Fabrication shops that weld with an arc robot need the workpiece turned and tilted under the torch, so that each seam lies flat and within reach. They need a floor-mounted two-axis welding positioner with a tilting, turning table. The robot's controller powers it and drives it as two extra axes, so it needs no control cabinet of its own.

It works in spatter and dust, in shops of up to 40 °C. It stands on concrete, on M12 bonded studs. Jigs are held by M12 T-bolts for 14 mm slots. Some users will later lead air and signal lines up through the table's centre. The controller supplies 200 V three-phase motor power and 24 V for brakes, through round MIL-C-5015 plugs, sizes 28-20 and 18-1. It also reads the arc voltage at the machine. The welding return cable ends in an M10 lug.

The maker is a machine builder with its own machining, fabrication, paint and assembly shops. It buys from foundries, forges, moulders, gear cutters and drive makers.

| Target | Value |
|---|---|
| Payload | 500 kg, centre 80 mm off the turn axis, 125 mm above the table |
| Tilt | ±135° with bare table, 84°/s, load moment 1,347 N·m |
| Turn | ±200°, 162°/s, load moment 392 N·m |
| Repeatability | ±0.08 mm at 250 mm radius |
| Large flat jig | 600 mm across, tilting ±105° |
| Table | at least 350 mm across, face at most 620 mm above the floor |
| Way through the centre | at least 35 mm |
| Welding return | 500 A continuous |
| Floor space under the feet | at most 660 × 500 mm |
| Length over everything | at most 900 mm |
| Mass | at most 300 kg |
| Volume | 300 a year |

---

**What the load moments fix**

The payload weighs 500 × 9.81 = 4,905 N. Turning it with the table on edge takes 4,905 × 0.08 = 392 N·m. The tilt's 1,347 N·m allows a lever of 275 mm. The load's centre stands 125 mm above the table, so the face may lie 150 mm above the tilt axis, and I use all of it.

There is a worse corner. When the 80 mm offset lies square to the tilt axis, the lever is √(275² + 80²) = 286 mm and the moment 1,405 N·m. I size the drive for that.

**Table above the axis, between two uprights**

A table level with the tilt axis would about halve the tilt moment. But then the jig must swing between the uprights. A 600 mm jig needs a gap of over 600 mm, and with uprights 91 mm thick the frame passes 780 mm, against 660 allowed. With the face 150 mm up, the gap only has to pass the 400 mm table. I make it 410 mm, and the base is 592 mm long.

A single upright would leave the load overhung. The payload alone would put 4,905 × (0.158 + 0.08) = 1,170 N·m of tilting moment on the reducer's bearings, and their deflection would show at the torch. A second bearing 361 mm away takes this as a radial load of about 3.7 kN, housing included. A 6017, rated 43 kN static, carries that easily.

A jig tilted 105° leans 15° past the vertical. The uprights therefore have round heads of 149 mm radius and flanks that lean in by 15°, parallel to the jig's underside and 1 mm clear of it. A raw casting can be out by more than that, so the heads and flanks are milled. The flanks also stay bare. A pad for fittings, 113 mm out from the middle and reaching 219.5 mm below the axis, would come 113 × 0.966 + 219.5 × 0.259 = 166 mm toward the jig, which would then need 17 mm of packing.

The turn motor's lowest corner sweeps a radius of √(231² + 204²) = 308 mm. The saddle between the uprights lies 332 mm below the axis and 73 mm above the floor. That puts the axis at 405 mm and the table at 555 mm.

**Tilt drive**

Repeatability of 0.08 mm at 250 mm is about one minute of arc. A worm gear would lose that as it wears, so I buy a cycloidal reducer, rated 1,600 N·m. An 18-tooth input gear drives three 72-tooth crank gears, and 50 ring pins follow: 50 × 72/18 = 200:1. At 84°/s the motor runs at 2,800 rpm. Its 9 N·m gives 9 × 200 × 0.85 = 1,530 N·m, with 4,000 N·m at peak. Both motors have a spring-applied brake and an absolute encoder.

The reducer's case turns with the housing, and its carrier is screwed to an adapter in the drive upright. The idle bearing sits in a carrier with 0.5 mm of room all round, which is tightened only after it has found its place. The base's two bores therefore needn't be exactly in line. A dog on the housing meets an M20 screw 2° past the range.

**Turn drive round an open centre**

A motor on the turn axis would block the way for the air lines. I use a hollow cycloidal reducer with a 42 mm tube through it, and stand the motor behind. A 21-tooth pinion of module 2 driving the 55-tooth wheel directly would put the motor 76 mm from the axis, where its 130 mm frame runs into the tube's seal housing. A 45-tooth idler moves it out to 166 mm.

The ratio is 32.54 × 55/21 = 85:1, which means 2,300 rpm at 162°/s. The motor's 7.2 N·m gives 7.2 × 85.2 × 0.8 = 491 N·m. Each mesh has 0.24 mm of play. At 250 mm radius the two come to 0.48/55/32.54 × 250 = 0.07 mm in all, within a band of 0.16 mm, and the reducer must share the rest.

**Keeping 500 A out of the bearings**

A return cable for 500 A is 24 mm thick and too stiff to wind through 400° of turn. The current goes from the faceplate through an iron spindle to a bronze collector ring and two copper-graphite brushes. Each brush is 40 × 32 mm, so it carries 250/12.8 = 20 A/cm². Its spring presses with 39 N when new and 30 N after 20 mm of wear.

Phenolic laminate separates the spindle from the reducer. Nine M10 screws of 25 kN each clamp the joint, and at a friction of 0.15 it holds 225 kN × 0.15 × 0.061 m = 2,060 N·m, against a peak of 1,225. A steel ring under the screws keeps the laminate near 28 MPa. What the warm laminate's creep leaves of this clamping must still be worked out.

The return cable, the turn motor's two leads and the sensing wire run through the hollow base, up the idle upright and through the 64 mm bore of the trunnion. They twist there over 0.8 m, or 170° a metre, so they must be robot cables made for 180°. The return cable has 185 mm². I estimate 85 °C in the closed casting, still to be tested.

**Making 300 a year**

The base and the tilt housing are hollow, with bosses, ducts and seats on many sides. Welded, each would be dozens of plates to fit and stress-relieve. I make them as cored sand castings in grey iron, parted through the tilt axis, with walls of mostly 10 to 16 mm and 1° of draft. The adapter and the spindle are cast too, and turned all over.

The 24 mm faceplate is flame-cut steel, ground and milled, and zinc plated. Gears are 16MnCr5, hobbed and case-hardened. Shafts and housings for bearings are turned from C45. The front, rear and end covers are 2 mm laser-cut sheet. Motors, reducers, bearings, seals, brushes and connectors are bought.

**Getting it together, and into it later**

The housing is built on the bench with turn drive, brush gear, spindle and tilt reducer. It then spans from −170 to +203 mm along the axis and drops between an idle boss at −174 and the drive upright at +205. The adapter goes in from one end, the trunnion and its bearing from the other. Motor, harness, connector panel and faceplate follow.

Brush wear is read through a window, and a brush comes out complete once the rear cover and the brush's own cap are off. Both reducers have a grease inlet and outlet.

**Check against the brief**

- Payload: to be confirmed by the turn reducer's maker, as its main bearings may be overloaded (see below).
- Tilt moment: met for 1,347 N·m, with 1,530. The worst corner, 1,405 N·m, leaves 125 N·m of the motor's rating for the housing's own imbalance: to be summed from the parts' weights and tested.
- Turn moment: met, 491 N·m against 392. At 2,300 rpm the motor's 1.5 kW leaves about 424, which its maker must confirm.
- Speeds: met, both motors below 3,000 rpm.
- Ranges: met with a bare table. At full tilt the cables use about 170 of their 180° a metre, so their life is to be tested. Turn has no hard stop; the controller holds its ±200°.
- Repeatability: to be tested.
- 600 mm jig at ±105°: clears as drawn, with a round jig on the bare face. Its underside passes the uprights by 150 − 149 = 1 mm, and its rim comes down to 405 − 150 × 0.259 − 300 × 0.966 = 76 mm above the floor, over the saddle's 73. Milling errors and sag under load must still be set against that 1 mm. The lifting eyes and their washers must come out first. A square jig of that width would strike the feet of the uprights, so the buyer must say if his are round.
- Table: met, 400 mm across against 350 and 555 mm high against 620, with 14 mm T-slots.
- Centre way: met, 42 mm against 35 once its cap and plug are out.
- 500 A: sized for it; heating to be tested.
- Floor space: met, 592 × 450 mm against 660 × 500. Length: met, 809 mm against 900.
- Mass: met, 260 kg against 300.
- Volume: the processes suit 300 a year.
- Studs: the tilt's peak pulls 4,000/0.412/2 = 4.9 kN on each, to be checked for the shop's concrete.
- Spatter and dust: a lip seal closes the housing under the table, but the sheet covers and the brush window still need gaskets.
- Shops of 40 °C: not shown; the motors' makers must confirm them for it, and the cables' makers for the 85 °C estimated inside.
- Connections: met, with 28-20 and 18-1 sockets, an M10 return terminal and one for arc voltage.

The weakest point is the turn reducer's main bearings. Tilted 90°, payload and table put 1,440 N·m on them about their middle, and about 1,490 N·m a little further over, where the 80 mm offset adds to it. Reckoned a catalogue's way, it may come to more than they allow. The next size doesn't fit the housing, so the reducer's maker must confirm the rating before release. If he can't, the housing must be enlarged to take that size and the uprights moved apart to let it in, and the added weight and length worked out against the 40 kg and the 68 mm of floor space in hand. The first castings should also be sectioned at the idle boss and at the floor of the brush box, where thick iron may leave voids. The model's housing and the gap between its uprights are still those for the present turn reducer.

design.py (build123d, millimetres) builds the pieces and their assembly, and ends with product, the parts list, where each made piece names the folder of its shop programs. Its other words: bodies: what moves as one, the first standing still; joins: how the copies of a body hold; joints: a tree, each at 0 in the pose drawn; couples: gears, screws, belts and cables; springs: their two ends; cables: drawn only; order: each copy with the way it comes from, and how far; show: about six seconds of the product at work; stands: false if it is held, hung or bolted down; mounted: what a wall, door or bench holds; carries: the load of its use; yearly: how many are made in a year; spec: the ratings, loads, sizes and flows of such a product; turn: leaves its place by turning; drives: what moves each axis; tools: tool points with their payload; unit: two parts of one bought reducer or screw; tolerances: datums, sizes and fits that matter, by piece. Part 1 of 4:

FILE: design.py
"""Two-axis welding positioner for 500 kg: a table that turns, in a housing that tilts between two uprights."""

import math
from functools import cache
from typing import NamedTuple

from build123d import *


# ---- Axes and ratings
AXIS_Z, FACE_Z = 405, 150  # floor to tilt axis; tilt axis to table face
TILT_RANGE, TURN_RANGE, TABLE_POSE = 135, 200, -7
PAYLOAD_KG, LOAD_OFFSET, LOAD_HEIGHT = 500, 80, 125
DRAFT, SHEET, THICK_SHEET = 1, 2, 3  # casting draft; covers; what is tapped or may be knocked
PLAY, WIDE_PLAY, GRIP = 0.04, 0.1, 0.02  # clearance off a spigot in a turned or bored seat, and in a milled one; interference of a bearing or dowel
COVER_PIN_ZONE, CLOCK_ZONE = 0.05, 0.03  # position of the pin holes for the gear cover and the faceplate
EDGE_BREAK = 0.3  # on the cut edges that a hand meets
PITCH, GLAND_PITCH = {3: 0.5, 4: 0.7, 5: 0.8, 6: 1, 8: 1.25, 10: 1.5, 12: 1.75, 20: 2.5}, 1.5
CLEAR = {3: 3.4, 4: 4.5, 5: 5.5, 6: 6.6, 8: 9, 10: 11, 12: 13.5}
CONICAL = {6: (6.4, 14, 1.5), 8: (8.4, 18, 2), 10: (10.5, 23, 2.5)}  # spring washers of DIN 6796: bore, outside, thickness

# ---- Base: x along the tilt axis, z from the floor
END, GAP, HEAD_R, LEAN = 296, 205, 149, 15  # outer and inner faces of the uprights; their heads, and the lean below them, both milled
WALL, END_WALL, DRIVE_WALL = 12, 16, 26
BELLY, SADDLE_Z, SHOULDER_Z, PLINTH_Y, PLINTH_SLOPE = 10, 73, 96, 174, 9
FOOT_X, FOOT_Y0, FOOT_Y1, FOOT_Z, FOOT_STEP_Y, FOOT_STEP_Z, FOOT_CORNER = 150, 132, 225, 20, 187, 24, 3
FOOT_ROW, ANCHOR_X, ANCHOR_D, LEVEL_X, EDGE_X = 206, (170, 244), 18, (207, 281), (188, 263)
EYE_X, EYE_Z, EYE_SEAT_D, EYE_BOSS = 250, 553, 32, 19  # the boss is no deeper than the eye's shank, so that it freezes with the wall
BOSS_X, BOSS_BACK, BOSS_R = -174, -222, 117  # boss of the idle bearing
STOP_R, STOP_X, STOP_BOSS_R = 150, -182, 22
MARK_X, MARK_Y, MARK_W, MARK_PITCH = -187, -119, 24, 12
LUG_Y, ZERO_LINE_X, LINE_DEPTH = -100, -152, 0.5  # the housing's lug, and the line on it that the zero mark points at
CLAMP_X, CLAMP_Z, CLAMP_PITCH, CLAMP_W, CLAMP_T = 165, 37, 76, 18, 30  # cable clamp at the drive end of the hollow
CLAMP_BAR_T, CLAMP_BAR_PITCH, CLAMP_LUG, SQUEEZE = 13, 112, 20, 0.1  # its bar, the lugs that carry it, and the share by which it squeezes a cable
BOND_Y, BOND_Z = -40, 165  # earth point in the drive upright
SPIGOT_R, CORED_R = 100, 104  # drive upright: the adapter's seat, and the opening on the inner side
CORE_HOLES, CORE_HOLE_D = (-150, 0, 150), 60  # in the underside

# ---- Tilt drive: stations along x
NECK_X, NECK_R, NECK_START, NECK_FLOOR, NECK_WALL = 148, 118, 88, 128, 118
CASE_FLANGE_R, CASE_FLANGE_X, CASE_BOLT_R = 119, 163, 110
CARRIER_X, CARRIER_R, SKIRT_X, ADAPTER_FLOOR = 203, 90, 191, 221
ADAPTER_X, ADAPTER_R, ADAPTER_BOLT_R, ADAPTER_BORE_R, ADAPTER_EYE_R, JACK_R = 320, 146, 137, 80, 25, 118
PLATE_X, PLATE_SIZE, PLATE_SPIGOT = 334, 186, 5
TILT_PILOT_D, TILT_BOLT_R, TILT_SHAFT_D, TILT_SHAFT_X = 114.3, 100, 35, PLATE_X - 79  # 180 mm servo flange, shaft 35 x 79
SUN_MODULE, SUN_TEETH, CRANK_TEETH, RING_PINS = 1, 18, 72, 50
SUN_X, SUN_WIDTH, SUN_HUB_X, SUN_KEY = 190, 14, 328, 10
CRANK_R = SUN_MODULE * (SUN_TEETH + CRANK_TEETH) / 2
TILT_RATIO = RING_PINS * CRANK_TEETH / SUN_TEETH

# ---- Idle side: stations along x
TRUNNION_X, TRUNNION_R, TRUNNION_PILOT_R, TRUNNION_BORE_R, TRUNNION_BOLT_R = -170, 82, 38, 32, 52
TRUNNION_FLANGE_X, BEARING_X = -182, -192
IDLE_BEARING, IDLE_SEAT_R = (85, 130, 22), (130 + PLAY) / 2  # 6017; its outer ring floats
SHELL_R, SHELL_FLOAT, SHELL_X, SHELL_LIP_R, SHELL_LIP_T = 73, 0.5, -185, 60, 3  # the bearing's carrier, and its room to shift in the upright
SHELL_FLANGE_R, SHELL_FLANGE_T, SHELL_BOLT_R = 96, 12, 85
BUSH_X, BUSH_T = -196, 14  # guide for the cables in the trunnion
DOG_X, DOG_W, DOG_Z, DOG_H, DOG_REACH, DOG_PITCH = -156, 22, 96, 20, 87, 44  # meets the stop 2 degrees past the range

# ---- Tilt housing: z from the tilt axis, y to the rear
DRUM_R, DRUM_TOP, DRUM_BOTTOM, MOUTH_R = 143, 120, -70, 116
MOUTH_SEAL, MOUTH_LEDGE = (220, 250, 15), 5  # DIN 3760; keeps spatter and dust from the live parts
MASTER_ANGLE, MASTER_BOSS_R, MASTER_DEPTH = 120, 12, 16  # a pin through a dowel hole of the table finds the turn axis's zero here
DECK_Z, FLOOR_Z, CEILING_Z, GEAR_FACE_Z, SEAT_R, GEAR_ROOM_R = -24, -27, -48, -72, 113, 61
FRONT_Y, FRONT_W, FRONT_H, FRONT_Z, FRONT_INSET = -147, 112, 126, 26, 8
CASE_W, BOX_TOP, BOX_Y, CASE_Y, BOX_CORNER = 166, 86, 250, 267, 4
BOX_W, BOX_BOTTOM, BOX_FRONT, BOX_CEILING = 206, -37, 90, 76  # brush box
REAR_W, REAR_H, REAR_Z, REAR_INSET = 184, 104, 30, 9
GLANDS, GLAND_Z = {"power": (20, 24, 175), "encoder": (16, 20, 141)}, -10  # thread, across flats, and y in the brush box's idle side
WINDOW_W, WINDOW_L, WINDOW_Y, WINDOW_Z, WINDOW_T, WINDOW_INSET = 194, 92, 195, 88, 5, 8
INLET_X, INLET_R = 116, 88  # grease way under the neck, to the far side of the tilt reducer

# ---- Turn drive
MODULE, WHEEL_TEETH, IDLER_TEETH, PINION_TEETH, HOLLOW_RATIO = 2, 55, 45, 21, 32.54
BACKLASH = 0.06  # of the module
IDLER_Y = MODULE * (WHEEL_TEETH + IDLER_TEETH) / 2
MOTOR_Y = IDLER_Y + MODULE * (IDLER_TEETH + PINION_TEETH) / 2
TURN_RATIO = HOLLOW_RATIO * WHEEL_TEETH / PINION_TEETH
HOLLOW_PILOT_R, HOLLOW_FLANGE_Z, HOLLOW_BOLT_R, OUTPUT_Z, OUTPUT_BOLT_R = 88, -6, 100, 24, 61
SLEEVE_R, WHEEL_Z0, WHEEL_Z1, WHEEL_BOLT_R = 30, -69, -55, 39
IDLER_Z0, IDLER_Z1, IDLER_BEARING_Z, IDLER_PIN_D = -70, -52, -68, 16
IDLER_BEARING, CENTRE_BEARING = (20, 42, 12), (60, 78, 10)  # 6004, 6812
PINION_Z0, PINION_Z1, PINION_HUB_Z, PINION_KEY = -71, -53, -82, 6
COVER_Z, COVER_W, COVER_Y, COVER_BORE_R, PINION_HOLE_D = -94, 148, 264, 45, 52
COVER_PIN_D, COVER_PIN_L, DIAMOND_LAND = 8, 20, 2.2  # a dowel beside the centre gear places the cover, and a diamond pin at the far end clocks it
SEAL_FLANGE_R, SEAL_BOLT_R, SEAL_Z = 61, 54, COVER_Z - 10
LIP_SEAL = (50, 72, 8)
TURN_PILOT_D, TURN_BOLT_R, TURN_SHAFT_D = 110, 72.5, 19  # 130 mm servo flange, shaft 19 x 40
TUBE_R, TUBE_BORE_R, TUBE_FLANGE_R, TUBE_Z, TUBE_BOLT_R = 25, 21, 37, 14, 31.5
OUTLET_R, OUTLET_ANGLE = 32, 45  # grease outlet on top of the reducer, reached under the centre cap

# ---- Table
TABLE_R, TABLE_T, SLOTS = 200, 24, 6
SLOT_W, SLOT_HEAD, SLOT_NECK, SLOT_DEPTH, ENTRY_R, ENTRY_D = 14, 24, 9, 18, 78, 26  # for the M12 T-nuts of DIN 508 and T-bolts of DIN 787, size 14
TABLE_BOLT_R, JIG_R, DOWEL_R, DOWEL_D, GUIDE_R, GUIDE_DEPTH = 98, (89, 183), 145, 12, (80, 120, 160), 0.5
CAP_R, CAP_DEPTH, CAP_BELOW, PASSAGE_R = 60, 11, 0.3, 40  # the cap lies just below the face, so that a jig bears on the table
CAP_T = CAP_DEPTH - CAP_BELOW
NOTCH_D, NOTCH_DEPTH = 6, 5  # for the screwdriver that lifts the cap
SPINDLE_Z, SPINDLE_FLOOR, SPINDLE_R, SPINDLE_BORE_R, SPINDLE_PILOT_R, SPINDLE_SHOULDER_R = 29, 46, 85, 78, 42, 97
SPINDLE_FLANGE_R, SPINDLE_FLANGE_Z, SPINDLE_TOP, CLOCK_R, CLOCK_D, CLOCK_DEPTH = 110, 102, 128, 102, 6, 9
PRESSURE_RING, PRESSURE_RING_T, INSULATING_RING_T = (48, 73), 10, 4  # under the spindle's screws
SCREW_SLEEVE_D, DOWEL_SLEEVE_D, DRIVE_DOWEL_D, DRIVE_DOWEL_L, DRIVE_DOWEL_ANGLE = 14, 16, 10, 30, 280  # the dowel stands between two cranks, where an anvil reaches the carrier's back

# ---- Welding return
COLLECTOR_R, COLLECTOR_Z0, COLLECTOR_Z1, COLLECTOR_BOLT_R = 95, 30, 78, 90
BRUSH_W, BRUSH_H, BRUSH_Z, BRUSH_NOSE_Y, BRUSH_Y, BRUSH_POCKET, BRUSH_WEAR = 40, 32, 33, 86, 176, 4, 20  # two of them carry 500 A at 20 A/cm2
BRUSH_PLAY, BRUSH_WEB = 0.2, 4
BRUSH_X = (BRUSH_W + BRUSH_PLAY + BRUSH_WEB) / 2
HOLDER_W, HOLDER_TOP, HOLDER_Y0, HOLDER_Y1, EAR_W, EAR_Y, EAR_T = 110, 69, 100, 210, 166, 149, 16
POST_X, POST_Y, POST_Z, RETURN_Y = 70, 198, 13, 170
BRUSH_CAP_X, BRUSH_CAP_T, BRUSH_CAP_POCKET, BRUSH_CAP_BOLT_X, BRUSH_CAP_PITCH = 8, 8, 3, 48.5, 16
SPRING_X, SPRING_D, SPRING_WIRE, SPRING_COILS, SPRING_FREE = 25, 26, 1.7, 11, 125  # 39 N on a new brush, 30 N on a worn one
SPRING_FITTED = HOLDER_Y1 + BRUSH_CAP_POCKET - BRUSH_Y + BRUSH_POCKET
BRAID_T, BRAID_W, BRAID_X, BRAID_END_X, BRAID_LOOP_Y = 4.5, 20, 5, 62, 245  # each braid passes beside its spring and cap, and its loop pays out as the brush wears
COLLAR_D, COLLAR_L, COLLAR_FLANGE_D, COLLAR_T, LUG_T = 12, 15, 24, 4, 4

# ---- Connector panel: (y, z)
ELBOW_AT, ELBOW_BEND, SENSE_AT, ENCODER_AT, POWER_AT, BLANK_AT = (0, 237), 38, (36, 142), (37, 103), (32, 48), (100, 46)
AIR_PORTS, AIR_D, BLANK_D = [(y, z) for y in (-19, 19) for z in (177, 213)], 15, 36
ENCODER_SOCKET, POWER_SOCKET = (35, 27, 28.6), (50.8, 39.7, 44.5)  # flange, screw pitch, shell; MIL-C-5015 sizes 18 and 28
BATTERY_AT, BATTERY_PLATE, BATTERY_PITCH, BATTERY_EARS = (-21, 112), (72, 70), (60, 56), 40
TERMINALS, BLOCK_W, BLOCK_H, BLOCK_FLANGE, BLOCK_PITCH = [(-86, 46), (-28, 46)], 25, 40, 54, 42
BLOCK_X0, BLOCK_X1, BLOCK_X2, BLOCK_PIN_X = 277, 286, 306, 281.5
BAR_T, BAR_W, BAR_X0, BAR_X1, BAR_EYE, BAR_SLOT = 6, 25, 245, 332, 13, (32, 6.3)
ELBOW_D, ELBOW_BORE_R, CLINCH_D = 25, 10, 5.4  # M25 fitting; hole for an M4 self-clinching nut

# ---- Harness
HARNESS = {"return": (24, -15), "sense": (4, 3), "encoder": (7, 12), "power": (12, 25)}  # diameter, and y in the clamp
BUNDLE = {"return": (-10, 0), "sense": (0.5, 12), "encoder": (8.5, 8), "power": (10, -5)}  # (y, z) about the tilt axis in the bush
TRUNK_X, TRUNK_Z, TRUNK_BEND = -274, 40, 74  # the bundle's middle in the idle upright and in the saddle, and its bends
BARREL_D, BARREL_L, BARREL_Z = HARNESS["return"][0] + 2, 37, 10  # of the return cable's lugs
COIL_X, COIL_W, COIL_Z = 197, 78, 29  # the power lead's spare turn behind the panel
HAIRPIN_X, HAIRPIN_Z = 254, {"encoder": 185, "sense": 215, "earth": 230}  # the thinner leads' spare lengths, folded up the drive upright


# ================================================================ Sketch and feature helpers


def outline(*corners):
    """A face through corners (x, y); a third number rounds that corner, or chamfers it if negative."""
    points, runs = [Vector(*c[:2]) for c in corners], []
    for k, corner in enumerate(corners):
        p, size = points[k], corner[2] if len(corner) > 2 else 0
        back, on = (points[k - 1] - p).normalized(), (points[(k + 1) % len(points)] - p).normalized()
        half = math.radians(back.get_angle(on)) / 2
        leg = size / math.tan(half) if size > 0 else -size
        middle = p + (back + on).normalized() * (size / math.sin(half) - size) if size > 0 else None
        runs.append((p + back * leg, middle, p + on * leg))
    edges = []
    for (a, middle, b), (following, *_) in zip(runs, runs[1:] + runs[:1]):
        if (b - a).length > 1e-6:
            edges.append(Edge.make_line(a, b) if middle is None else Edge.make_three_point_arc(a, middle, b))
        if (following - b).length > 1e-6:
            edges.append(Edge.make_line(b, following))
    face = Face(Wire(edges))
    return face if face.normal_at().Z > 0 else -face


def both(*half):
    """Corners on the +x side, followed by their mirror images."""
    return [*half, *[(-c[0], *c[1:]) for c in reversed(half) if c[0]]]


def oblong(width, height, radius, x=0, y=0):
    return outline(*[(x + i * width / 2, y + j * height / 2, radius) for i, j in ((1, -1), (1, 1), (-1, 1), (-1, -1))])


def disc(radius, x=0, y=0):
    return Location((x, y), -90) * Face(Wire.make_circle(radius))


def section(*corners):
    """Half of a turned piece, from corners (radius, z)."""
    return Plane.XZ * outline(*corners)


def band(r0, r1, z0, z1):
    return section((r0, z0), (r1, z0), (r1, z1), (r0, z1))


def ring(radius, count, start=0, x=0, y=0):
    angles = [math.radians(start + 360 * k / count) for k in range(count)]
    return [(x + radius * math.cos(a), y + radius * math.sin(a)) for a in angles]


def grid(dx, dy, x=0, y=0):
    return [(x + i * dx / 2, y + j * dy / 2) for i, j in ((1, -1), (1, 1), (-1, 1), (-1, -1))]


def tan(degrees):
    return math.tan(math.radians(degrees))


SIDES = {"+X": ("+Y", (1, 0, 0), (0, 1, 0)), "-X": ("-Y", (-1, 0, 0), (0, -1, 0)), "+Y": ("-X", (0, 1, 0), (-1, 0, 0)),
         "-Y": ("+X", (0, -1, 0), (1, 0, 0)), "+Z": ("+X", (0, 0, 1), (1, 0, 0)), "-Z": ("-X", (0, 0, -1), (-1, 0, 0))}


def facing(side, at):
    """The plane at that coordinate, as seen from that side."""
    _, normal, right = SIDES[side]
    return Plane([abs(n) * at for n in normal], x_dir=right, z_dir=normal)


def creases(part, where):
    """The sharp edges whose middles satisfy where."""
    found, faces = [], [(face, face.edges()) for face in part.faces()]
    for edge in part.edges():
        if where(middle := edge.position_at(0.5)):
            pair = [face for face, rim in faces if any(edge.is_same(e) for e in rim)]
            if len(pair) == 2 and pair[0].normal_at(middle).get_angle(pair[1].normal_at(middle)) > 5:
                found.append(edge)
    return found


def rims(part, side, at):
    """The outer edges of the flat faces at that coordinate."""
    normal = Vector(SIDES[side][1])
    flats = [f for f in part.faces().filter_by(GeomType.PLANE) if f.normal_at().dot(normal) > 0.9999 and abs(facing(side, at).to_local_coords(f.center()).Z) < 0.01]
    return ShapeList(edge for face in flats for edge in face.outer_wire().edges())


class Holes(NamedTuple):
    """A pattern of holes in one face. kind: "tap", "drill" or "ream"; sink: a counterbore's diameter and depth; fine: a pitch that isn't the coarse one."""
    kind: str
    d: float
    depth: float
    side: str
    at: float
    points: list
    through: bool = False
    sink: tuple = None
    fine: float = None

    @property
    def pitch(self):
        return self.fine or PITCH.get(self.d, 0)

    @property
    def drill(self):
        return {"tap": round(self.d - self.pitch + 0.01, 1), "ream": round(self.d - 0.2, 1), "drill": self.d}[self.kind]

    @property
    def drilled(self):
        """Depth of the drill's full diameter."""
        return self.depth + (0.5 if self.through else {"tap": 2 * self.pitch, "ream": 1, "drill": 0}[self.kind])

    def places(self, lift=0):
        return [facing(self.side, self.at).location * Pos(x, y, lift) for x, y in self.points]

    def threads(self):
        return [{"male": False, "d": self.d, "pitch": self.pitch, "from": list(a.position), "to": list(b.position)}
                for a, b in zip(self.places(), self.places(-self.depth))]


class HolePattern(BasePartObject):
    """Cuts patterns of Holes; blind ones end in the point of a 140 degree drill."""

    def __init__(self, *patterns):
        tools = []
        for holes in patterns:
            r, core, deep = holes.d / 2, holes.drill / 2, holes.drilled
            mouth = [(holes.sink[0] / 2, 0), (holes.sink[0] / 2, -holes.sink[1]), (r, -holes.sink[1])] if holes.sink else [(r, 0)]
            blind = [*[(r, -holes.depth), (core, -holes.depth)] * (core < r), (core, -deep), (0, -deep - core * tan(20))]
            tool = Solid.revolve(section((0, 0), *mouth, *([(r, -deep), (0, -deep)] if holes.through else blind)), 360, Axis.Z)
            tools += [place * tool for place in holes.places()]
        super().__init__(Part(tools), mode=Mode.SUBTRACT)


class ScribedLine(BasePartObject):
    """Cuts a vee along the plane's x, between x0 and x1."""

    def __init__(self, plane, x0, x1):
        vee = Solid.extrude(facing("+X", x0) * outline(*both((0, -LINE_DEPTH), (LINE_DEPTH, 0))), (x1 - x0, 0, 0))
        super().__init__(Part([plane.location * vee]), mode=Mode.SUBTRACT)


def gear_outline(module, teeth):
    """Involute teeth of 20 degrees, the first on +x."""
    pitch = module * teeth / 2
    base, tip, root = pitch * math.cos(math.radians(20)), pitch + module, pitch - 1.25 * module

    def half(r):
        pressure = math.acos(min(base / r, 1))
        return (math.pi / 2 - BACKLASH) / teeth + tan(20) - math.radians(20) - math.tan(pressure) + pressure

    def at(r, angle):
        return Vector(r * math.cos(angle), r * math.sin(angle))

    low, step, edges = max(base, root), 2 * math.pi / teeth, []
    radii = (low, (low + tip) / 2, tip)
    for a in (k * step for k in range(teeth)):
        edges += [Edge.make_three_point_arc(*[at(r, a + s * half(r)) for r in radii]) for s in (-1, 1)]
        edges.append(Edge.make_line(at(tip, a - half(tip)), at(tip, a + half(tip))))
        edges.append(Edge.make_line(at(root, a + half(low)), at(root, a + step - half(low))))
        if low > root:
            edges += [Edge.make_line(at(root, a + s * half(low)), at(low, a + s * half(low))) for s in (-1, 1)]
    face = Face(Wire(edges))
    face = face.fillet_2d(0.38 * module, [v for v in face.vertices() if abs(Vector(v).length - root) < 1e-4])
    return face if face.normal_at().Z > 0 else -face


class Teeth(BasePartObject):
    """Cuts the tooth gaps from a blank between z0 and z1."""

    def __init__(self, module, teeth, z0, z1):
        gaps = Face(Wire.make_circle(module * (teeth / 2 + 2)), [gear_outline(module, teeth).outer_wire()])
        super().__init__(Part([Solid.extrude(Pos(0, 0, z0) * gaps, (0, 0, z1 - z0))]), mode=Mode.SUBTRACT)


# ================================================================ Base


def flank(z, inset=0):
    """Half the width of an upright at that height."""
    return (HEAD_R - inset) / math.cos(math.radians(LEAN)) - (AXIS_Z - z) * tan(LEAN)


def upright_outline(inset, lower):
    """The round head and leaning flanks of an upright, on the lower corners given."""
    r = HEAD_R - inset
    with BuildSketch() as sketch:
        add(outline(*both(*lower, (r * math.cos(math.radians(LEAN)), AXIS_Z - r * math.sin(math.radians(LEAN))))))
        add(disc(r, 0, AXIS_Z))
    return sketch.face()


def plinth_corners(inset, floor):
    far, top = PLINTH_Y + 100, SHOULDER_Z - inset
    return [(far, floor), (far, top - (far - flank(SHOULDER_Z)) * tan(PLINTH_SLOPE)), (flank(top, inset), top, 35 + inset)]


def saddle(inset=0):
    """The U between the uprights, as (x, z)."""
    return outline(*both((GAP + inset, AXIS_Z + 200), (GAP + inset, 245, 100 + inset), (178 + inset, SADDLE_Z - inset, 115 + inset)))


def waist(inset=0):
    """What is cut from the plinth's side, as (x, y)."""
    return outline(*both((0, 24 - 1.25 * inset, 230 + inset), (204 + inset / 3, PLINTH_Y - inset, 15), (END + 50, PLINTH_Y - inset), (END + 50, 300)))


LOWER_OPENING = [(124, 24, 8), (124, 68, 8), (72, 76, 25), (66, 150, 60)]  # behind the covers
PANEL_OPENING = outline(*both(*LOWER_OPENING, (88, 236, 10), (30, 253, 10)))
IDLE_OPENING = upright_outline(26, LOWER_OPENING)
LOWER_SCREWS = [(0, 17), *both((140, 22), (140, 71), (84, 135))]

FOOT_HOLES = [Holes("drill", ANCHOR_D, FOOT_Z, "-Z", 0, [(i * x, j * FOOT_ROW) for j in (-1, 1) for i in (-1, 1) for x in ANCHOR_X], True),
              Holes("tap", 12, FOOT_Z, "-Z", 0, [(i * x, j * FOOT_ROW) for j in (-1, 1) for i in (-1, 1) for x in LEVEL_X], True)]
EYE_HOLES = Holes("tap", 12, EYE_BOSS, "+Z", EYE_Z, both((EYE_X, 0)), True)
EARTH_HOLE = Holes("tap", 6, 12, "+Z", FOOT_Z, [(END - 7, -FOOT_STEP_Y - 7.5)])
EDGE_HOLES = [Holes("tap", 12, 16, side, y, both(*[(x, FOOT_Z / 2) for x in EDGE_X])) for side, y in (("-Y", -FOOT_Y1), ("+Y", FOOT_Y1))]
MARK_HOLES = Holes("tap", 4, 10, "-Y", MARK_Y, [(MARK_X, AXIS_Z + s * MARK_PITCH / 2) for s in (-1, 1)])
ADAPTER_HOLES = Holes("tap", 8, 18.5, "+X", END, ring(ADAPTER_BOLT_R, 16, y=AXIS_Z))
PANEL_HOLES = Holes("tap", 5, 10, "+X", END, [*LOWER_SCREWS, *both((98, 247))])
IDLE_COVER_HOLES = Holes("tap", 5, 10, "-X", -END, [*LOWER_SCREWS, *both((117, 320)), *ring(HEAD_R - 13, 4, 45, y=AXIS_Z)[:2]])
STOP_HOLE = Holes("tap", 20, STOP_X - BOSS_BACK, "-X", BOSS_BACK, [(0, AXIS_Z - STOP_R)], True)
SHELL_HOLES = Holes("tap", 8, 16, "-X", BOSS_BACK, ring(SHELL_BOLT_R, 8, 22.5, y=AXIS_Z))
CLAMP_HOLES = Holes("tap", 6, 14, "+X", CLAMP_X, both((CLAMP_BAR_PITCH / 2, CLAMP_Z - CLAMP_BAR_T / 2)))
BOND_HOLE = Holes("tap", 6, 10, "+X", -BOSS_BACK, [(BOND_Y, BOND_Z)])
SHELL_BORE_R, SHELL_SEAT_R = SHELL_R + SHELL_FLOAT, SHELL_FLANGE_R + 4
TILT_AXIS = Axis((0, 0, AXIS_Z), (1, 0, 0))


def about_tilt(*corners):
    """A section for turning about the tilt axis in the base, from corners (x, radius)."""
    return Pos(0, 0, AXIS_Z) * section(*corners)


def foot_outline(side, y1):
    return outline((side * FOOT_X, FOOT_Y0), (side * END, FOOT_Y0), (side * END, y1), (side * (FOOT_X + (y1 - FOOT_Y0) * tan(DRAFT)), y1, FOOT_CORNER))


@cache
def base_skin():
    """The outside of the base: half of it is built, and turned about for the other."""
    with BuildPart() as rib:
        extrude(facing("+X", END) * outline((60, 70), (146, 70), (96, 222), (60, 222)), amount=-END_WALL - 4)
        split(bisect_by=Plane((END - END_WALL - 2, 80, 0), z_dir=(1, -tan(2), 0)))
        fillet(creases(rib.part, lambda c: c.X < END - 5 and 100 < c.Y < 130 and 100 < c.Z < 200), 5)
    with BuildPart() as skin:
        extrude(Plane.YZ * upright_outline(0, plinth_corners(0, BELLY)), amount=END, both=True)
        split(bisect_by=Plane.XZ, keep=Keep.BOTTOM)
        extrude(Plane.XZ * saddle(), amount=280, dir=(0, 1, 0), taper=-DRAFT, mode=Mode.SUBTRACT)
        fillet(creases(skin.part, lambda c: 1 < c.Y < PLINTH_Y + 99 and c.Z > BELLY + 1 and abs(c.X) < END - 1), 10)
        extrude(waist(), amount=AXIS_Z, mode=Mode.SUBTRACT)
        fillet(creases(skin.part, lambda c: c.Y > 60 and 60 < c.Z < 100 and abs(c.X) < END - 1), 8)
        add(rib.part)
        mirror(rib.part, Plane.YZ)
        fillet(creases(skin.part, lambda c: c.Y > 60 and 75 < c.Z < 230 and END - 21 < abs(c.X) < END - 1), 6)
        fillet(creases(skin.part, lambda c: c.Y > 1 and c.Z > BELLY + 1 and abs(c.X) > END - 0.1), 5)
        for side in (-1, 1):
            extrude(foot_outline(side, FOOT_Y1), amount=FOOT_Z)
            extrude(Pos(0, 0, FOOT_Z) * (foot_outline(side, FOOT_Y1) & oblong(2 * END + 2, 2 * FOOT_STEP_Y, 0)), amount=FOOT_STEP_Z - FOOT_Z)
        add(skin.part, rotation=(0, 0, 180))
        revolve(about_tilt((-GAP - 8, 0), (BOSS_X, 0), (BOSS_X, BOSS_R, 8), (-GAP + 3, BOSS_R, 8), (-GAP - 8, BOSS_R + 16)), TILT_AXIS)
        extrude(facing("+X", STOP_X) * disc(STOP_BOSS_R, 0, AXIS_Z - STOP_R), amount=-30)
        extrude(facing("+X", STOP_X - 4) * oblong(30, 40, 0, 0, AXIS_Z - STOP_R + 20), amount=-26)
        extrude(facing("-Y", MARK_Y) * oblong(BOSS_X + GAP + 8, MARK_W + 4, 0, (BOSS_X - GAP - 8) / 2, AXIS_Z), amount=-16)
        extrude(Pos(0, 0, AXIS_Z) * outline((BOSS_X, 0), *[(x, s * HEAD_R) for x, s in ((BOSS_X - HEAD_R * tan(DRAFT), -1), (0, -1), (0, 1), (BOSS_X - HEAD_R * tan(DRAFT), 1))]),
                amount=BOSS_R, both=True, mode=Mode.SUBTRACT)
    return skin.part


@cache
def base_room():
    """The hollow of the base, through which the cables run."""
    with BuildPart() as room:
        extrude(Plane.YZ * upright_outline(WALL, plinth_corners(WALL, BELLY + 10)), amount=END - END_WALL, both=True)
        extrude(Plane.XZ * saddle(WALL + 1), amount=280, both=True, mode=Mode.SUBTRACT)
        for turn in (0, 180):
            extrude(Rot(0, 0, turn) * waist(WALL), amount=AXIS_Z, mode=Mode.SUBTRACT)
        fillet(creases(room.part, lambda c: True), 5)
        extrude(facing("+X", END) * oblong(400, 400, 0, 0, 453), amount=-DRIVE_WALL, mode=Mode.SUBTRACT)  # ring for the adapter's screws
        revolve(about_tilt((-GAP, 0), (BOSS_BACK, 0), (BOSS_BACK, SHELL_SEAT_R), (-GAP, SHELL_SEAT_R)), TILT_AXIS, mode=Mode.SUBTRACT)
        extrude(facing("-X", BOSS_BACK) * disc(STOP_BOSS_R, *STOP_HOLE.points[0]), amount=-10, mode=Mode.SUBTRACT)
        for y, z in CLAMP_HOLES.points:
            extrude(facing("+X", CLAMP_X) * oblong(CLAMP_LUG, 1.5 * CLAMP_LUG, 5, y, z - CLAMP_LUG / 4), amount=-CLAMP_LUG - 2, mode=Mode.SUBTRACT)
        extrude(facing("+X", BOND_HOLE.at) * disc(12, *BOND_HOLE.points[0]), amount=-30, mode=Mode.SUBTRACT)
        for x, _ in EYE_HOLES.points:
            extrude(facing("-Z", EYE_Z - EYE_BOSS) * disc(EYE_SEAT_D / 2, x), amount=-EYE_BOSS, mode=Mode.SUBTRACT)
        extrude(facing("+X", END) * PANEL_OPENING, amount=-DRIVE_WALL)
        extrude(facing("-X", -END) * IDLE_OPENING, amount=-END_WALL - 6)
        extrude(facing("+X", GAP + WALL + 2) * disc(CORED_R, 0, AXIS_Z), amount=-WALL - 2)
        extrude(facing("+X", BOSS_X) * disc(IDLE_BEARING[1] / 2 + 3, 0, AXIS_Z), amount=BEARING_X + 4 - BOSS_X)
        with Locations(*[(x, 0, BELLY + 6) for x in CORE_HOLES]):
            Cylinder(CORE_HOLE_D / 2, 12)
    return room.part


def cut_at_feet(c):
    """Whether an edge with that middle is left by milling the soles, the anchors' seats or the ends."""
    seat, step = abs(c.Z - FOOT_Z) < 0.01 and abs(c.Y) > FOOT_STEP_Y + 1, abs(c.Z - FOOT_STEP_Z) < 0.01 and abs(c.Y) > FOOT_STEP_Y - 0.01
    return seat or step or (abs(c.Y) < FOOT_Y1 - FOOT_CORNER and (c.Z < 0.01 or (abs(c.X) > END - 0.01 and c.Z < FOOT_STEP_Z - 0.01)))


def make_base():
    with BuildPart() as base:
        add(base_skin())
        chamfer(creases(base.part, cut_at_feet), EDGE_BREAK)
        add(base_room(), mode=Mode.SUBTRACT)
        revolve(about_tilt((END - 40, 0), (END, 0), (END, SPIGOT_R + 1), (END - 1, SPIGOT_R), (END - 40, SPIGOT_R)), TILT_AXIS, mode=Mode.SUBTRACT)
        revolve(about_tilt((SHELL_X + 1, 0), (BOSS_BACK, 0), (BOSS_BACK, SHELL_BORE_R + 1), (BOSS_BACK + 1, SHELL_BORE_R), (SHELL_X + 1, SHELL_BORE_R)), TILT_AXIS, mode=Mode.SUBTRACT)
        with Locations(*EYE_HOLES.places(2)):
            Cylinder(EYE_SEAT_D / 2, 4, mode=Mode.SUBTRACT)
        HolePattern(*FOOT_HOLES, EYE_HOLES, EARTH_HOLE, *EDGE_HOLES, MARK_HOLES, ADAPTER_HOLES, PANEL_HOLES, IDLE_COVER_HOLES, STOP_HOLE, SHELL_HOLES, CLAMP_HOLES, BOND_HOLE)
    return base.part


# ================================================================ Tilt housing

CASE_HOLES = Holes("tap", 8, 17.5, "+X", NECK_X, ring(CASE_BOLT_R, 24))
TRUNNION_HOLES = Holes("tap", 6, 14.5, "-X", TRUNNION_X, ring(TRUNNION_BOLT_R, 8, 22.5))
DECK_HOLES = Holes("tap", 10, 15.5, "+Z", DECK_Z, ring(HOLLOW_BOLT_R, 8, 22.5))
DOG_HOLES = Holes("tap", 8, 16, "+Z", DOG_Z, [(DOG_X, s * DOG_PITCH / 2) for s in (-1, 1)])
DOG_DOWEL = Holes("ream", 10 - GRIP, 14, "+Z", DOG_Z, [(DOG_X, 0)])  # takes the blow at the stop
POST_HOLES = Holes("tap", 8, 16, "+Z", POST_Z, both((POST_X, POST_Y)))
WINDOW_HOLES = Holes("tap", 4, 8.5, "+Z", WINDOW_Z, grid(WINDOW_W - 2 * WINDOW_INSET, WINDOW_L - 2 * WINDOW_INSET, 0, WINDOW_Y))
FRONT_HOLES = Holes("tap", 6, 12, "-Y", FRONT_Y, grid(FRONT_W - 2 * FRONT_INSET, FRONT_H - 2 * FRONT_INSET, 0, FRONT_Z))
REAR_HOLES = Holes("tap", 5, 10, "+Y", BOX_Y, grid(REAR_W - 2 * REAR_INSET, REAR_H - 2 * REAR_INSET, 0, REAR_Z))
GLAND_HOLES = {name: Holes("tap", d, WALL - 1, "-X", 1 - BOX_W / 2, [(-y, GLAND_Z)], True, fine=GLAND_PITCH) for name, (d, _, y) in GLANDS.items()}
GLAND_SEATS = {name: flats + 5 for name, (_, flats, _) in GLANDS.items()}
MASTER_HOLE = Holes("ream", DOWEL_D, MASTER_DEPTH, "+Z", DRUM_TOP, ring(DOWEL_R, 1, MASTER_ANGLE))
INLET_HOLE = Holes("tap", 8, 10, "-Z", -NECK_R, [(-INLET_X, 0)])
INLET_WAYS = [Holes("drill", INLET_HOLE.drill, NECK_R - INLET_R + 4, "-Z", -NECK_R, INLET_HOLE.points), Holes("drill", 5, NECK_FLOOR - INLET_X, "+X", NECK_FLOOR, [(0, -INLET_R)])]
MOUTH_SEAT_R, MOUTH_SEAT_Z = MOUTH_SEAL[1] / 2, DRUM_TOP - MOUTH_SEAL[2]
GEAR_COVER_HOLES = Holes("tap", 6, 14.5, "-Z", GEAR_FACE_Z, both((62, -62), (65.5, 90), (58, 250)))
GEAR_DOWELS = Holes("ream", COVER_PIN_D - GRIP, COVER_PIN_L / 2, "-Z", GEAR_FACE_Z, [(45, -63), (-35, 250)])
GEAR_COVER = outline(*both((COVER_W / 2, -COVER_W / 2, 20), (COVER_W / 2, COVER_Y, 20)))
GEAR_ROOM = outline(*both((GEAR_ROOM_R, -GEAR_ROOM_R, GEAR_ROOM_R), (GEAR_ROOM_R, 8, 100), (51, IDLER_Y + 20, 40), (24, MOTOR_Y + 30, 22)))
FRONT_OPENING = oblong(FRONT_W - 36, FRONT_H - 40, 10, 0, FRONT_Z + 2)  # for cleaning the collector
REAR_OPENING = oblong(REAR_W - 40, REAR_H - 24, 10, 0, REAR_Z + 2)
WINDOW_OPENING = oblong(WINDOW_W - 28, WINDOW_L - 16, 8, 0, WINDOW_Y)
DOG_PAD = oblong(DOG_W + 14, DOG_PITCH + 26, 4, DOG_X + 6, 0)


def drafted(width, z0, z1, radius):
    """An upright section that is widest at the parting, z = 0."""
    return outline(*both((width / 2 + z0 * tan(DRAFT), z0, radius), (width / 2, 0), (width / 2 - z1 * tan(DRAFT), z1, radius)))


@cache
def housing_skin():
    tall = DRUM_TOP + 50
    with BuildPart() as box:
        extrude(facing("+Y", CASE_Y) * drafted(CASE_W, DRUM_BOTTOM, BOX_TOP / 2, 4), amount=100 - CASE_Y)
        extrude(Plane.YZ * outline((BOX_Y, tall), (BOX_Y, FLOOR_Z), (CASE_Y, BOX_BOTTOM), (CASE_Y - 1, DRUM_BOTTOM - 24), (300, DRUM_BOTTOM - 24), (300, tall)),
                amount=CASE_W, both=True, mode=Mode.SUBTRACT)
        extrude(facing("+Y", BOX_Y) * drafted(BOX_W, BOX_BOTTOM, BOX_TOP, BOX_CORNER), amount=BOX_FRONT - BOX_Y)
    with BuildPart() as skin:
        revolve(section((0, DRUM_BOTTOM), (DRUM_R + DRUM_BOTTOM * tan(DRAFT), DRUM_BOTTOM, 20), (DRUM_R, 0), (DRUM_R - tall * tan(DRAFT), tall), (0, tall)), Axis.Z)
        revolve(section((NECK_START, 0), (NECK_X + 12, 0), (NECK_X + 12, NECK_R), (NECK_START, NECK_R, 15)), Axis.X)
        revolve(section((TRUNNION_X, 0), (-95, 0), (-95, TRUNNION_R, 8), (TRUNNION_X, TRUNNION_R)), Axis.X)
        fillet(creases(skin.part, lambda c: TRUNNION_X + 1 < c.X < NECK_X and c.Z < DRUM_TOP + 5), 10)
        split(bisect_by=Plane.XY.offset(DRUM_TOP), keep=Keep.BOTTOM)
        split(bisect_by=Plane.YZ.offset(NECK_X), keep=Keep.BOTTOM)
        add(box.part)
        extrude(facing("-Y", FRONT_Y) * drafted(FRONT_W + 3, FRONT_Z - FRONT_H / 2, FRONT_Z + FRONT_H / 2, 5), amount=-30)
        fillet(creases(skin.part, lambda c: FRONT_Y + 1 < c.Y < -100 and abs(c.X) < FRONT_W / 2 + 3 and abs(c.Z - FRONT_Z) < FRONT_H / 2 + 1), 3)
        extrude(facing("-Y", LUG_Y) * oblong(52, MARK_W, 3, TRUNNION_X + 30, 0), amount=-26, taper=-8)  # lug that the zero mark points at
        extrude(facing("+Z", DRUM_TOP) * disc(MASTER_BOSS_R, *MASTER_HOLE.points[0]), amount=BOX_CEILING - DRUM_TOP, taper=-2 * DRAFT)
        extrude(facing("+Z", DOG_Z - 26) * DOG_PAD, amount=26, taper=DRAFT)
        extrude(facing("+Z", WINDOW_Z) * oblong(WINDOW_W, WINDOW_L, 6, 0, WINDOW_Y), amount=-4)
        extrude(facing("+Z", GEAR_FACE_Z) * GEAR_COVER, amount=4)
    return skin.part


@cache
def housing_room():
    """The hollow of the drum, the brush box and the gear case."""
    inner, lip = DRUM_R - WALL, MOUTH_SEAT_Z - MOUTH_LEDGE
    with BuildPart() as room:
        revolve(section((0, FLOOR_Z), (inner, FLOOR_Z, 4), (inner - 1, lip, 6), (MOUTH_R, lip), (MOUTH_R, DRUM_TOP), (0, DRUM_TOP)), Axis.Z)
        extrude(facing("+X", NECK_WALL) * oblong(300, 300, 0), amount=30, mode=Mode.SUBTRACT)
        revolve(Rot(0, 0, 215) * section((SEAT_R + 1, FLOOR_Z + 6), (SEAT_R + 1, DRUM_BOTTOM + WALL, 6), (inner - 1, DRUM_BOTTOM + WALL, 9), (inner - 1, FLOOR_Z + 6)), Axis.Z, 100)
        extrude(facing("+Y", BOX_Y - 14) * outline(*both((BOX_W / 2 - WALL, FLOOR_Z, 5), (BOX_W / 2 - WALL, BOX_CEILING, 5))), amount=BOX_FRONT + 14 - BOX_Y)
        revolve(section((TRUNNION_X + 22, 0), (-MOUTH_R - 1, 0), (-MOUTH_R - 1, 56), (TRUNNION_X + 22, 56, 8)), Axis.X)
        extrude(facing("+Z", DECK_Z) * disc(SEAT_R), amount=-6, mode=Mode.SUBTRACT)
        for x, y in POST_HOLES.points:
            extrude(facing("+Z", FLOOR_Z - 1) * disc(12, x, y), amount=POST_Z - FLOOR_Z + 1, taper=2, mode=Mode.SUBTRACT)
        extrude(facing("+Z", FLOOR_Z) * oblong(90, 30, 10, 0, BOX_Y - 29), amount=-28)
        extrude(facing("+Z", GEAR_FACE_Z) * GEAR_ROOM, amount=CEILING_Z - GEAR_FACE_Z)
        extrude(facing("+Z", CEILING_Z) * disc(20, 0, MOTOR_Y), amount=10)
        extrude(facing("+Z", DECK_Z) * disc(HOLLOW_PILOT_R - 3), amount=CEILING_Z - DECK_Z)
        extrude(facing("-Y", FRONT_Y) * FRONT_OPENING, amount=-30)
        extrude(facing("+Y", BOX_Y) * REAR_OPENING, amount=-16)
        extrude(facing("+Z", WINDOW_Z) * WINDOW_OPENING, amount=-16)
    return room.part


def make_tilt_housing():
    with BuildPart() as housing:
        add(housing_skin())
        for side, at in (("+X", NECK_X), ("-X", TRUNNION_X), ("-Y", FRONT_Y), ("+Z", WINDOW_Z), ("-Z", GEAR_FACE_Z)):
            chamfer(rims(housing.part, side, at), EDGE_BREAK)
        chamfer(rims(housing.part, "+Y", BOX_Y).filter_by(lambda e: e.center().Z > FLOOR_Z + 1), EDGE_BREAK)
        add(housing_room(), mode=Mode.SUBTRACT)
        revolve(section((NECK_FLOOR, 0), (NECK_X, 0), (NECK_X, SPIGOT_R + 0.5), (NECK_X - 0.5, SPIGOT_R), (NECK_FLOOR, SPIGOT_R)), Axis.X, mode=Mode.SUBTRACT)
        revolve(section((TRUNNION_X + 24, 0), (TRUNNION_X, 0), (TRUNNION_X, TRUNNION_PILOT_R + 1), (TRUNNION_X + 1, TRUNNION_PILOT_R), (TRUNNION_X + 24, TRUNNION_PILOT_R)), Axis.X, mode=Mode.SUBTRACT)
        revolve(section((0, CEILING_Z), (HOLLOW_PILOT_R, CEILING_Z), (HOLLOW_PILOT_R, DECK_Z - 0.5), (HOLLOW_PILOT_R + 0.5, DECK_Z), (0, DECK_Z)), Axis.Z, mode=Mode.SUBTRACT)
        revolve(section((0, MOUTH_SEAT_Z), (MOUTH_SEAT_R, MOUTH_SEAT_Z), (MOUTH_SEAT_R, DRUM_TOP - 1), (MOUTH_SEAT_R + 1, DRUM_TOP), (0, DRUM_TOP)), Axis.Z, mode=Mode.SUBTRACT)
        for name, holes in GLAND_HOLES.items():
            with Locations(*holes.places(2)):
                Cylinder(GLAND_SEATS[name] / 2, 4, mode=Mode.SUBTRACT)
        HolePattern(*GLAND_HOLES.values(), CASE_HOLES, TRUNNION_HOLES, DECK_HOLES, DOG_HOLES, DOG_DOWEL, POST_HOLES, WINDOW_HOLES, FRONT_HOLES, REAR_HOLES, GEAR_COVER_HOLES, GEAR_DOWELS,
                    MASTER_HOLE, INLET_HOLE)
        for way in INLET_WAYS:
            HolePattern(way)
        ScribedLine(facing("-Y", LUG_Y), TRUNNION_X, ZERO_LINE_X)
    return housing.part


# ================================================================ Tilt drive: z of these pieces runs along the tilt axis

CARRIER_HOLES = Holes("tap", 12, 21, "+Z", CARRIER_X, [*ring(68, 3, 48), *ring(68, 3, 72), *ring(50, 3, 60)])
TILT_MOTOR_HOLES = Holes("tap", 12, 17.7, "+Z", ADAPTER_X, ring(TILT_BOLT_R, 4, 45))
ADAPTER_SECTION = [(ADAPTER_EYE_R, CARRIER_X), (CARRIER_R, CARRIER_X), (CARRIER_R, SKIRT_X, -1), (SPIGOT_R - 0.5, SKIRT_X, -1), (SPIGOT_R - 0.5, END - 26), (SPIGOT_R - WIDE_PLAY / 2, END - 24),
                   (SPIGOT_R - WIDE_PLAY / 2, END), (ADAPTER_R, END, -0.5), (ADAPTER_R, ADAPTER_X, -1), (ADAPTER_BORE_R + 3.3, ADAPTER_X), (ADAPTER_BORE_R + 3.3, ADAPTER_X - 2),
                   (ADAPTER_BORE_R, ADAPTER_X - 2, -0.3), (ADAPTER_BORE_R, ADAPTER_FLOOR, 2), (ADAPTER_EYE_R, ADAPTER_FLOOR)]
ADAPTER_PATTERNS = [Holes("drill", CLEAR[8], ADAPTER_X - END, "+Z", ADAPTER_X, ring(ADAPTER_BOLT_R, 16), True),
                    Holes("drill", CLEAR[12], ADAPTER_FLOOR - CARRIER_X, "+Z", ADAPTER_FLOOR, CARRIER_HOLES.points, True),
                    Holes("tap", 6, 10, "+Z", ADAPTER_X, [p for a in (70, 90, 110) for p in ring(JACK_R, 2, a)]), TILT_MOTOR_HOLES]
GREASE_ANGLES, GREASE_X, GREASE_D, GREASE_THREAD = (33.75, 281.25), (END + ADAPTER_X) / 2, 6.8, 12  # outlet and drain, M8
GREASE_PORTS = [Rot(0, 0, a) * facing("+X", ADAPTER_R).location * Pos(0, GREASE_X) for a in GREASE_ANGLES]


def make_motor_adapter():
    with BuildPart() as adapter:
        revolve(section(*ADAPTER_SECTION), Axis.Z)
        HolePattern(*ADAPTER_PATTERNS)
        with Locations(*GREASE_PORTS):
            Cylinder(GREASE_D / 2, 2 * (ADAPTER_R - ADAPTER_BORE_R + 2), mode=Mode.SUBTRACT)
            Cylinder(4, 2 * GREASE_THREAD, mode=Mode.SUBTRACT)
    return adapter.part


MOTOR_PLATE, PLATE_CORNER_R = oblong(PLATE_SIZE, PLATE_SIZE, 20), 125
PLATE_SECTION = [(TILT_PILOT_D / 2, ADAPTER_X - PLATE_SPIGOT), (ADAPTER_BORE_R - PLAY / 2, ADAPTER_X - PLATE_SPIGOT, -0.8), (ADAPTER_BORE_R - PLAY / 2, ADAPTER_X),
                 (PLATE_CORNER_R, ADAPTER_X), (PLATE_CORNER_R, PLATE_X), (TILT_PILOT_D / 2, PLATE_X, -0.5)]
PLATE_HOLES = Holes("drill", CLEAR[12], PLATE_X - ADAPTER_X, "-Z", ADAPTER_X, TILT_MOTOR_HOLES.points, True)


def make_motor_plate():
    with BuildPart() as plate:
        revolve(section(*PLATE_SECTION), Axis.Z)
        extrude(MOTOR_PLATE, amount=PLATE_X, mode=Mode.INTERSECT)
        chamfer(rims(plate.part, "+Z", PLATE_X), EDGE_BREAK)
        HolePattern(PLATE_HOLES)
    return plate.part


SUN_TIP_R, SUN_NECK_R, SUN_KEY_R = SUN_MODULE * (SUN_TEETH / 2 + 1), 7.5, TILT_SHAFT_D / 2 + 3.3

INPUT_GEAR_SECTION = [(CLEAR[8] / 2, SUN_X), (SUN_TIP_R, SUN_X, -0.5), (SUN_TIP_R, SUN_X + SUN_WIDTH), (SUN_NECK_R, SUN_X + SUN_WIDTH + 5), (SUN_NECK_R, SUN_X + 30),
                      (13, SUN_X + 40), (13, TILT_SHAFT_X - 20), (27, TILT_SHAFT_X - 10), (27, SUN_HUB_X, -1), (TILT_SHAFT_D / 2, SUN_HUB_X, -1),
                      (TILT_SHAFT_D / 2, TILT_SHAFT_X), (CLEAR[8] / 2, TILT_SHAFT_X)]
SUN_RELIEF = (TILT_SHAFT_D / 2, SUN_KEY_R + 0.7, TILT_SHAFT_X + 1, TILT_SHAFT_X + 8)  # chip room for the keyway


def make_input_gear():
    with BuildPart() as gear:
        revolve(section(*INPUT_GEAR_SECTION), Axis.Z)
        revolve(band(*SUN_RELIEF), Axis.Z, mode=Mode.SUBTRACT)
        extrude(Pos(0, 0, SUN_HUB_X) * oblong(SUN_KEY_R, SUN_KEY, 0, SUN_KEY_R / 2), amount=SUN_RELIEF[3] - SUN_HUB_X, mode=Mode.SUBTRACT)
        Teeth(SUN_MODULE, SUN_TEETH, SUN_X, SUN_X + SUN_WIDTH + 5)
    return gear.part


JOURNAL_R, TRUNNION_END = (IDLE_BEARING[0] + GRIP) / 2, BEARING_X - IDLE_BEARING[2] - 9
TRUNNION_SECTION = [(TRUNNION_BORE_R, TRUNNION_END, -2), (JOURNAL_R, TRUNNION_END, -1), (JOURNAL_R, BEARING_X), (JOURNAL_R + 3.5, BEARING_X), (JOURNAL_R + 3.5, TRUNNION_FLANGE_X),
                    (61, TRUNNION_FLANGE_X, -0.5), (61, TRUNNION_X, -0.5), (TRUNNION_PILOT_R - PLAY / 2, TRUNNION_X), (TRUNNION_PILOT_R - PLAY / 2, TRUNNION_X + 10, -1), (TRUNNION_BORE_R, TRUNNION_X + 10, -2)]
TRUNNION_GROOVE = (40.75, JOURNAL_R, BEARING_X - IDLE_BEARING[2] - 3.15, BEARING_X - IDLE_BEARING[2])  # DIN 471, 85
TRUNNION_FLANGE_HOLES = Holes("drill", CLEAR[6], TRUNNION_X - TRUNNION_FLANGE_X, "+Z", TRUNNION_X, TRUNNION_HOLES.points, True)


def make_trunnion():
    with BuildPart() as trunnion:
        revolve(section(*TRUNNION_SECTION), Axis.Z)
        revolve(band(*TRUNNION_GROOVE), Axis.Z, mode=Mode.SUBTRACT)
        HolePattern(TRUNNION_FLANGE_HOLES)
    return trunnion.part


SHELL_END = BOSS_BACK - SHELL_FLANGE_T
SHELL_SECTION = [(IDLE_SEAT_R, SHELL_END, -1), (SHELL_FLANGE_R, SHELL_END, -1), (SHELL_FLANGE_R, BOSS_BACK, -0.5), (SHELL_R, BOSS_BACK), (SHELL_R, SHELL_X, -1),
                 (SHELL_LIP_R, SHELL_X), (SHELL_LIP_R, SHELL_X - SHELL_LIP_T), (IDLE_SEAT_R, SHELL_X - SHELL_LIP_T)]
SHELL_PATTERNS = [Holes("drill", CLEAR[8], SHELL_FLANGE_T, "-Z", SHELL_END, ring(SHELL_BOLT_R, 8, 22.5), True), Holes("tap", 8, SHELL_FLANGE_T, "-Z", SHELL_END, ring(SHELL_BOLT_R, 2), True)]


def make_bearing_carrier():  # it finds its place on the bearing before it is screwed tight; two jacking screws draw the bearing off by its lip
    with BuildPart() as shell:
        revolve(section(*SHELL_SECTION), Axis.Z)
        HolePattern(*SHELL_PATTERNS)
    return shell.part


DOG_SCREW_HOLES = Holes("drill", CLEAR[8], DOG_H, "+Z", DOG_H, [(0, y) for _, y in DOG_HOLES.points], True, (14, 9))
DOG_DOWEL_HOLE = Holes("ream", 10.03, DOG_H, "+Z", DOG_H, [(0, 0)], True)


def make_stop_dog():
    with BuildPart() as dog:
        extrude(oblong(DOG_W, 2 * DOG_REACH, 2), amount=DOG_H)
        HolePattern(DOG_SCREW_HOLES, DOG_DOWEL_HOLE)
    return dog.part


MARK_CORNER = BOSS_X - 2
MARK_LEG, MARK_POINTER, MARK_TIP, MARK_POINT = MARK_CORNER - MARK_X + 6, 17, 6, 0.6  # from the corner of its pad; width of its point


def make_zero_mark():
    """An angle whose point reads the line on the housing's lug; the corner of its pad lies on the y axis."""
    t = THICK_SHEET
    with BuildPart() as mark:
        with BuildSketch(Plane.XZ):
            add(outline((-MARK_LEG, 0), (-MARK_LEG, -t), (2 * t, -t, 2 * t), (2 * t, MARK_POINTER), (t, MARK_POINTER), (t, 0, t)))
        extrude(amount=MARK_W / 2, both=True)
        extrude(Plane.YZ * outline(*both((MARK_W / 2, -5), (MARK_W / 2, MARK_POINTER - MARK_TIP), (MARK_POINT / 2, MARK_POINTER))), amount=40, both=True, mode=Mode.INTERSECT)
        with Locations(*[(MARK_X - MARK_CORNER, s * MARK_PITCH / 2) for s in (-1, 1)]):
            Hole(CLEAR[4] / 2)
    return mark.part


# ================================================================ Turn drive

GEAR_COVER_T = GEAR_FACE_Z - COVER_Z
SEAL_HOLES = Holes("tap", 6, 11.5, "-Z", COVER_Z, ring(SEAL_BOLT_R, 4, 45))
TURN_MOTOR_HOLES = Holes("tap", 8, 15, "-Z", COVER_Z, ring(TURN_BOLT_R, 4, 45, y=MOTOR_Y))  # blind, as they lie under the grease
GREASE_HOLES = Holes("tap", 8, GEAR_COVER_T, "-Z", COVER_Z, both((44, 70)), True)
PIN_SEAT = Holes("ream", IDLER_PIN_D, GEAR_COVER_T, "-Z", COVER_Z, [(0, IDLER_Y)], True)
GEAR_COVER_PATTERNS = [Holes("drill", CLEAR[6], GEAR_COVER_T, "-Z", COVER_Z, GEAR_COVER_HOLES.points, True), Holes("ream", COVER_PIN_D + 0.03, GEAR_COVER_T, "-Z", COVER_Z, GEAR_DOWELS.points, True),
                       PIN_SEAT, SEAL_HOLES, TURN_MOTOR_HOLES, GREASE_HOLES]
COVER_GROOVE, PILOT_DEPTH = (COVER_BORE_R + 3.3, 2), 4.5  # seat of a 2.5 mm O-ring; recess for the motor's spigot
CORD_D, CORD_GROOVE, CORD_OFFSET = 2.5, (3, 2), 4.5  # the seal round the gear room; its groove's width and depth


def round_gear_room(by):
    return GEAR_ROOM.outer_wire().offset_2d(by)


def make_gear_cover():
    pilot = TURN_PILOT_D / 2
    with BuildPart() as cover:
        extrude(Pos(0, 0, COVER_Z) * GEAR_COVER, amount=GEAR_COVER_T)
        chamfer(rims(cover.part, "-Z", COVER_Z) + rims(cover.part, "+Z", GEAR_FACE_Z), EDGE_BREAK)
        with Locations(facing("-Z", COVER_Z)):
            CounterBoreHole(COVER_BORE_R, *COVER_GROOVE)
            with Locations((0, MOTOR_Y)):
                CounterBoreHole(PINION_HOLE_D / 2, pilot, PILOT_DEPTH)
        chamfer(cover.edges().filter_by(GeomType.CIRCLE).filter_by(lambda e: abs(e.radius - pilot) < 0.01).sort_by(Axis.Z)[0], 0.5)
        groove = Face(round_gear_room(CORD_OFFSET + CORD_GROOVE[0] / 2), [round_gear_room(CORD_OFFSET - CORD_GROOVE[0] / 2)])
        extrude(Pos(0, 0, GEAR_FACE_Z) * groove, amount=CORD_GROOVE[1], dir=(0, 0, -1), mode=Mode.SUBTRACT)
        HolePattern(*GEAR_COVER_PATTERNS)
    return cover.part


CENTRE_BEARING_Z = GEAR_FACE_Z - CENTRE_BEARING[2]
SEAL_HOUSING_SECTION = [(TUBE_R + 2, SEAL_Z), (SEAL_FLANGE_R, SEAL_Z, -1), (SEAL_FLANGE_R, COVER_Z, -0.5), (COVER_BORE_R - PLAY / 2, COVER_Z), (COVER_BORE_R - PLAY / 2, GEAR_FACE_Z, -1),
                        (CENTRE_BEARING[1] / 2, GEAR_FACE_Z, -0.5), (CENTRE_BEARING[1] / 2, CENTRE_BEARING_Z), (LIP_SEAL[1] / 2, CENTRE_BEARING_Z, -0.5), (LIP_SEAL[1] / 2, SEAL_Z + 2), (TUBE_R + 2, SEAL_Z + 2)]
SEAL_FLANGE_HOLES = Holes("drill", CLEAR[6], COVER_Z - SEAL_Z, "-Z", SEAL_Z, SEAL_HOLES.points, True)


def make_seal_housing():
    with BuildPart() as housing:
        revolve(section(*SEAL_HOUSING_SECTION), Axis.Z)
        HolePattern(SEAL_FLANGE_HOLES)
    return housing.part


def tip_radius(teeth):
    return MODULE * (teeth / 2 + 1)


WHEEL_SECTION = [(SLEEVE_R, GEAR_FACE_Z, -0.5), (SLEEVE_R + 3, GEAR_FACE_Z), (SLEEVE_R + 3, WHEEL_Z0, 0.8), (tip_radius(WHEEL_TEETH), WHEEL_Z0, -0.5), (tip_radius(WHEEL_TEETH), WHEEL_Z1, -0.5), (SLEEVE_R, WHEEL_Z1, -0.5)]
WHEEL_HOLES = Holes("drill", CLEAR[5], WHEEL_Z1 - WHEEL_Z0, "-Z", WHEEL_Z0, ring(WHEEL_BOLT_R, 6), True, (10, 5))


def make_centre_wheel():
    with BuildPart() as wheel:
        revolve(section(*WHEEL_SECTION), Axis.Z)
        HolePattern(WHEEL_HOLES)
        Teeth(MODULE, WHEEL_TEETH, WHEEL_Z0, WHEEL_Z1)
    return wheel.part


IDLER_CLIP_Z, IDLER_BORE_R = IDLER_BEARING_Z + IDLER_BEARING[2], (IDLER_BEARING[1] - GRIP) / 2
IDLER_SECTION = [(18.5, IDLER_Z0), (tip_radius(IDLER_TEETH), IDLER_Z0, -0.5), (tip_radius(IDLER_TEETH), IDLER_Z1, -0.5), (IDLER_BORE_R, IDLER_Z1, -0.5), (IDLER_BORE_R, IDLER_BEARING_Z), (18.5, IDLER_BEARING_Z)]
IDLER_GROOVE = (IDLER_BORE_R, 22.25, IDLER_CLIP_Z, IDLER_CLIP_Z + 1.85)  # DIN 472, 42


def make_idler():
    with BuildPart() as idler:
        revolve(section(*IDLER_SECTION), Axis.Z)
        revolve(band(*IDLER_GROOVE), Axis.Z, mode=Mode.SUBTRACT)
        Teeth(MODULE, IDLER_TEETH, IDLER_Z0, IDLER_Z1)
    return idler.part


PIN_FOOT_R = IDLER_PIN_D / 2 + GRIP
PIN_SECTION = [(0, COVER_Z + 0.5), (PIN_FOOT_R, COVER_Z + 0.5, -0.8), (PIN_FOOT_R, GEAR_FACE_Z), (12.5, GEAR_FACE_Z), (12.5, IDLER_BEARING_Z),
               (IDLER_BEARING[0] / 2, IDLER_BEARING_Z), (IDLER_BEARING[0] / 2, IDLER_Z1, -0.8), (0, IDLER_Z1)]
PIN_GROOVE = (9.5, IDLER_BEARING[0] / 2, IDLER_CLIP_Z, IDLER_CLIP_Z + 1.3)  # DIN 471, 20
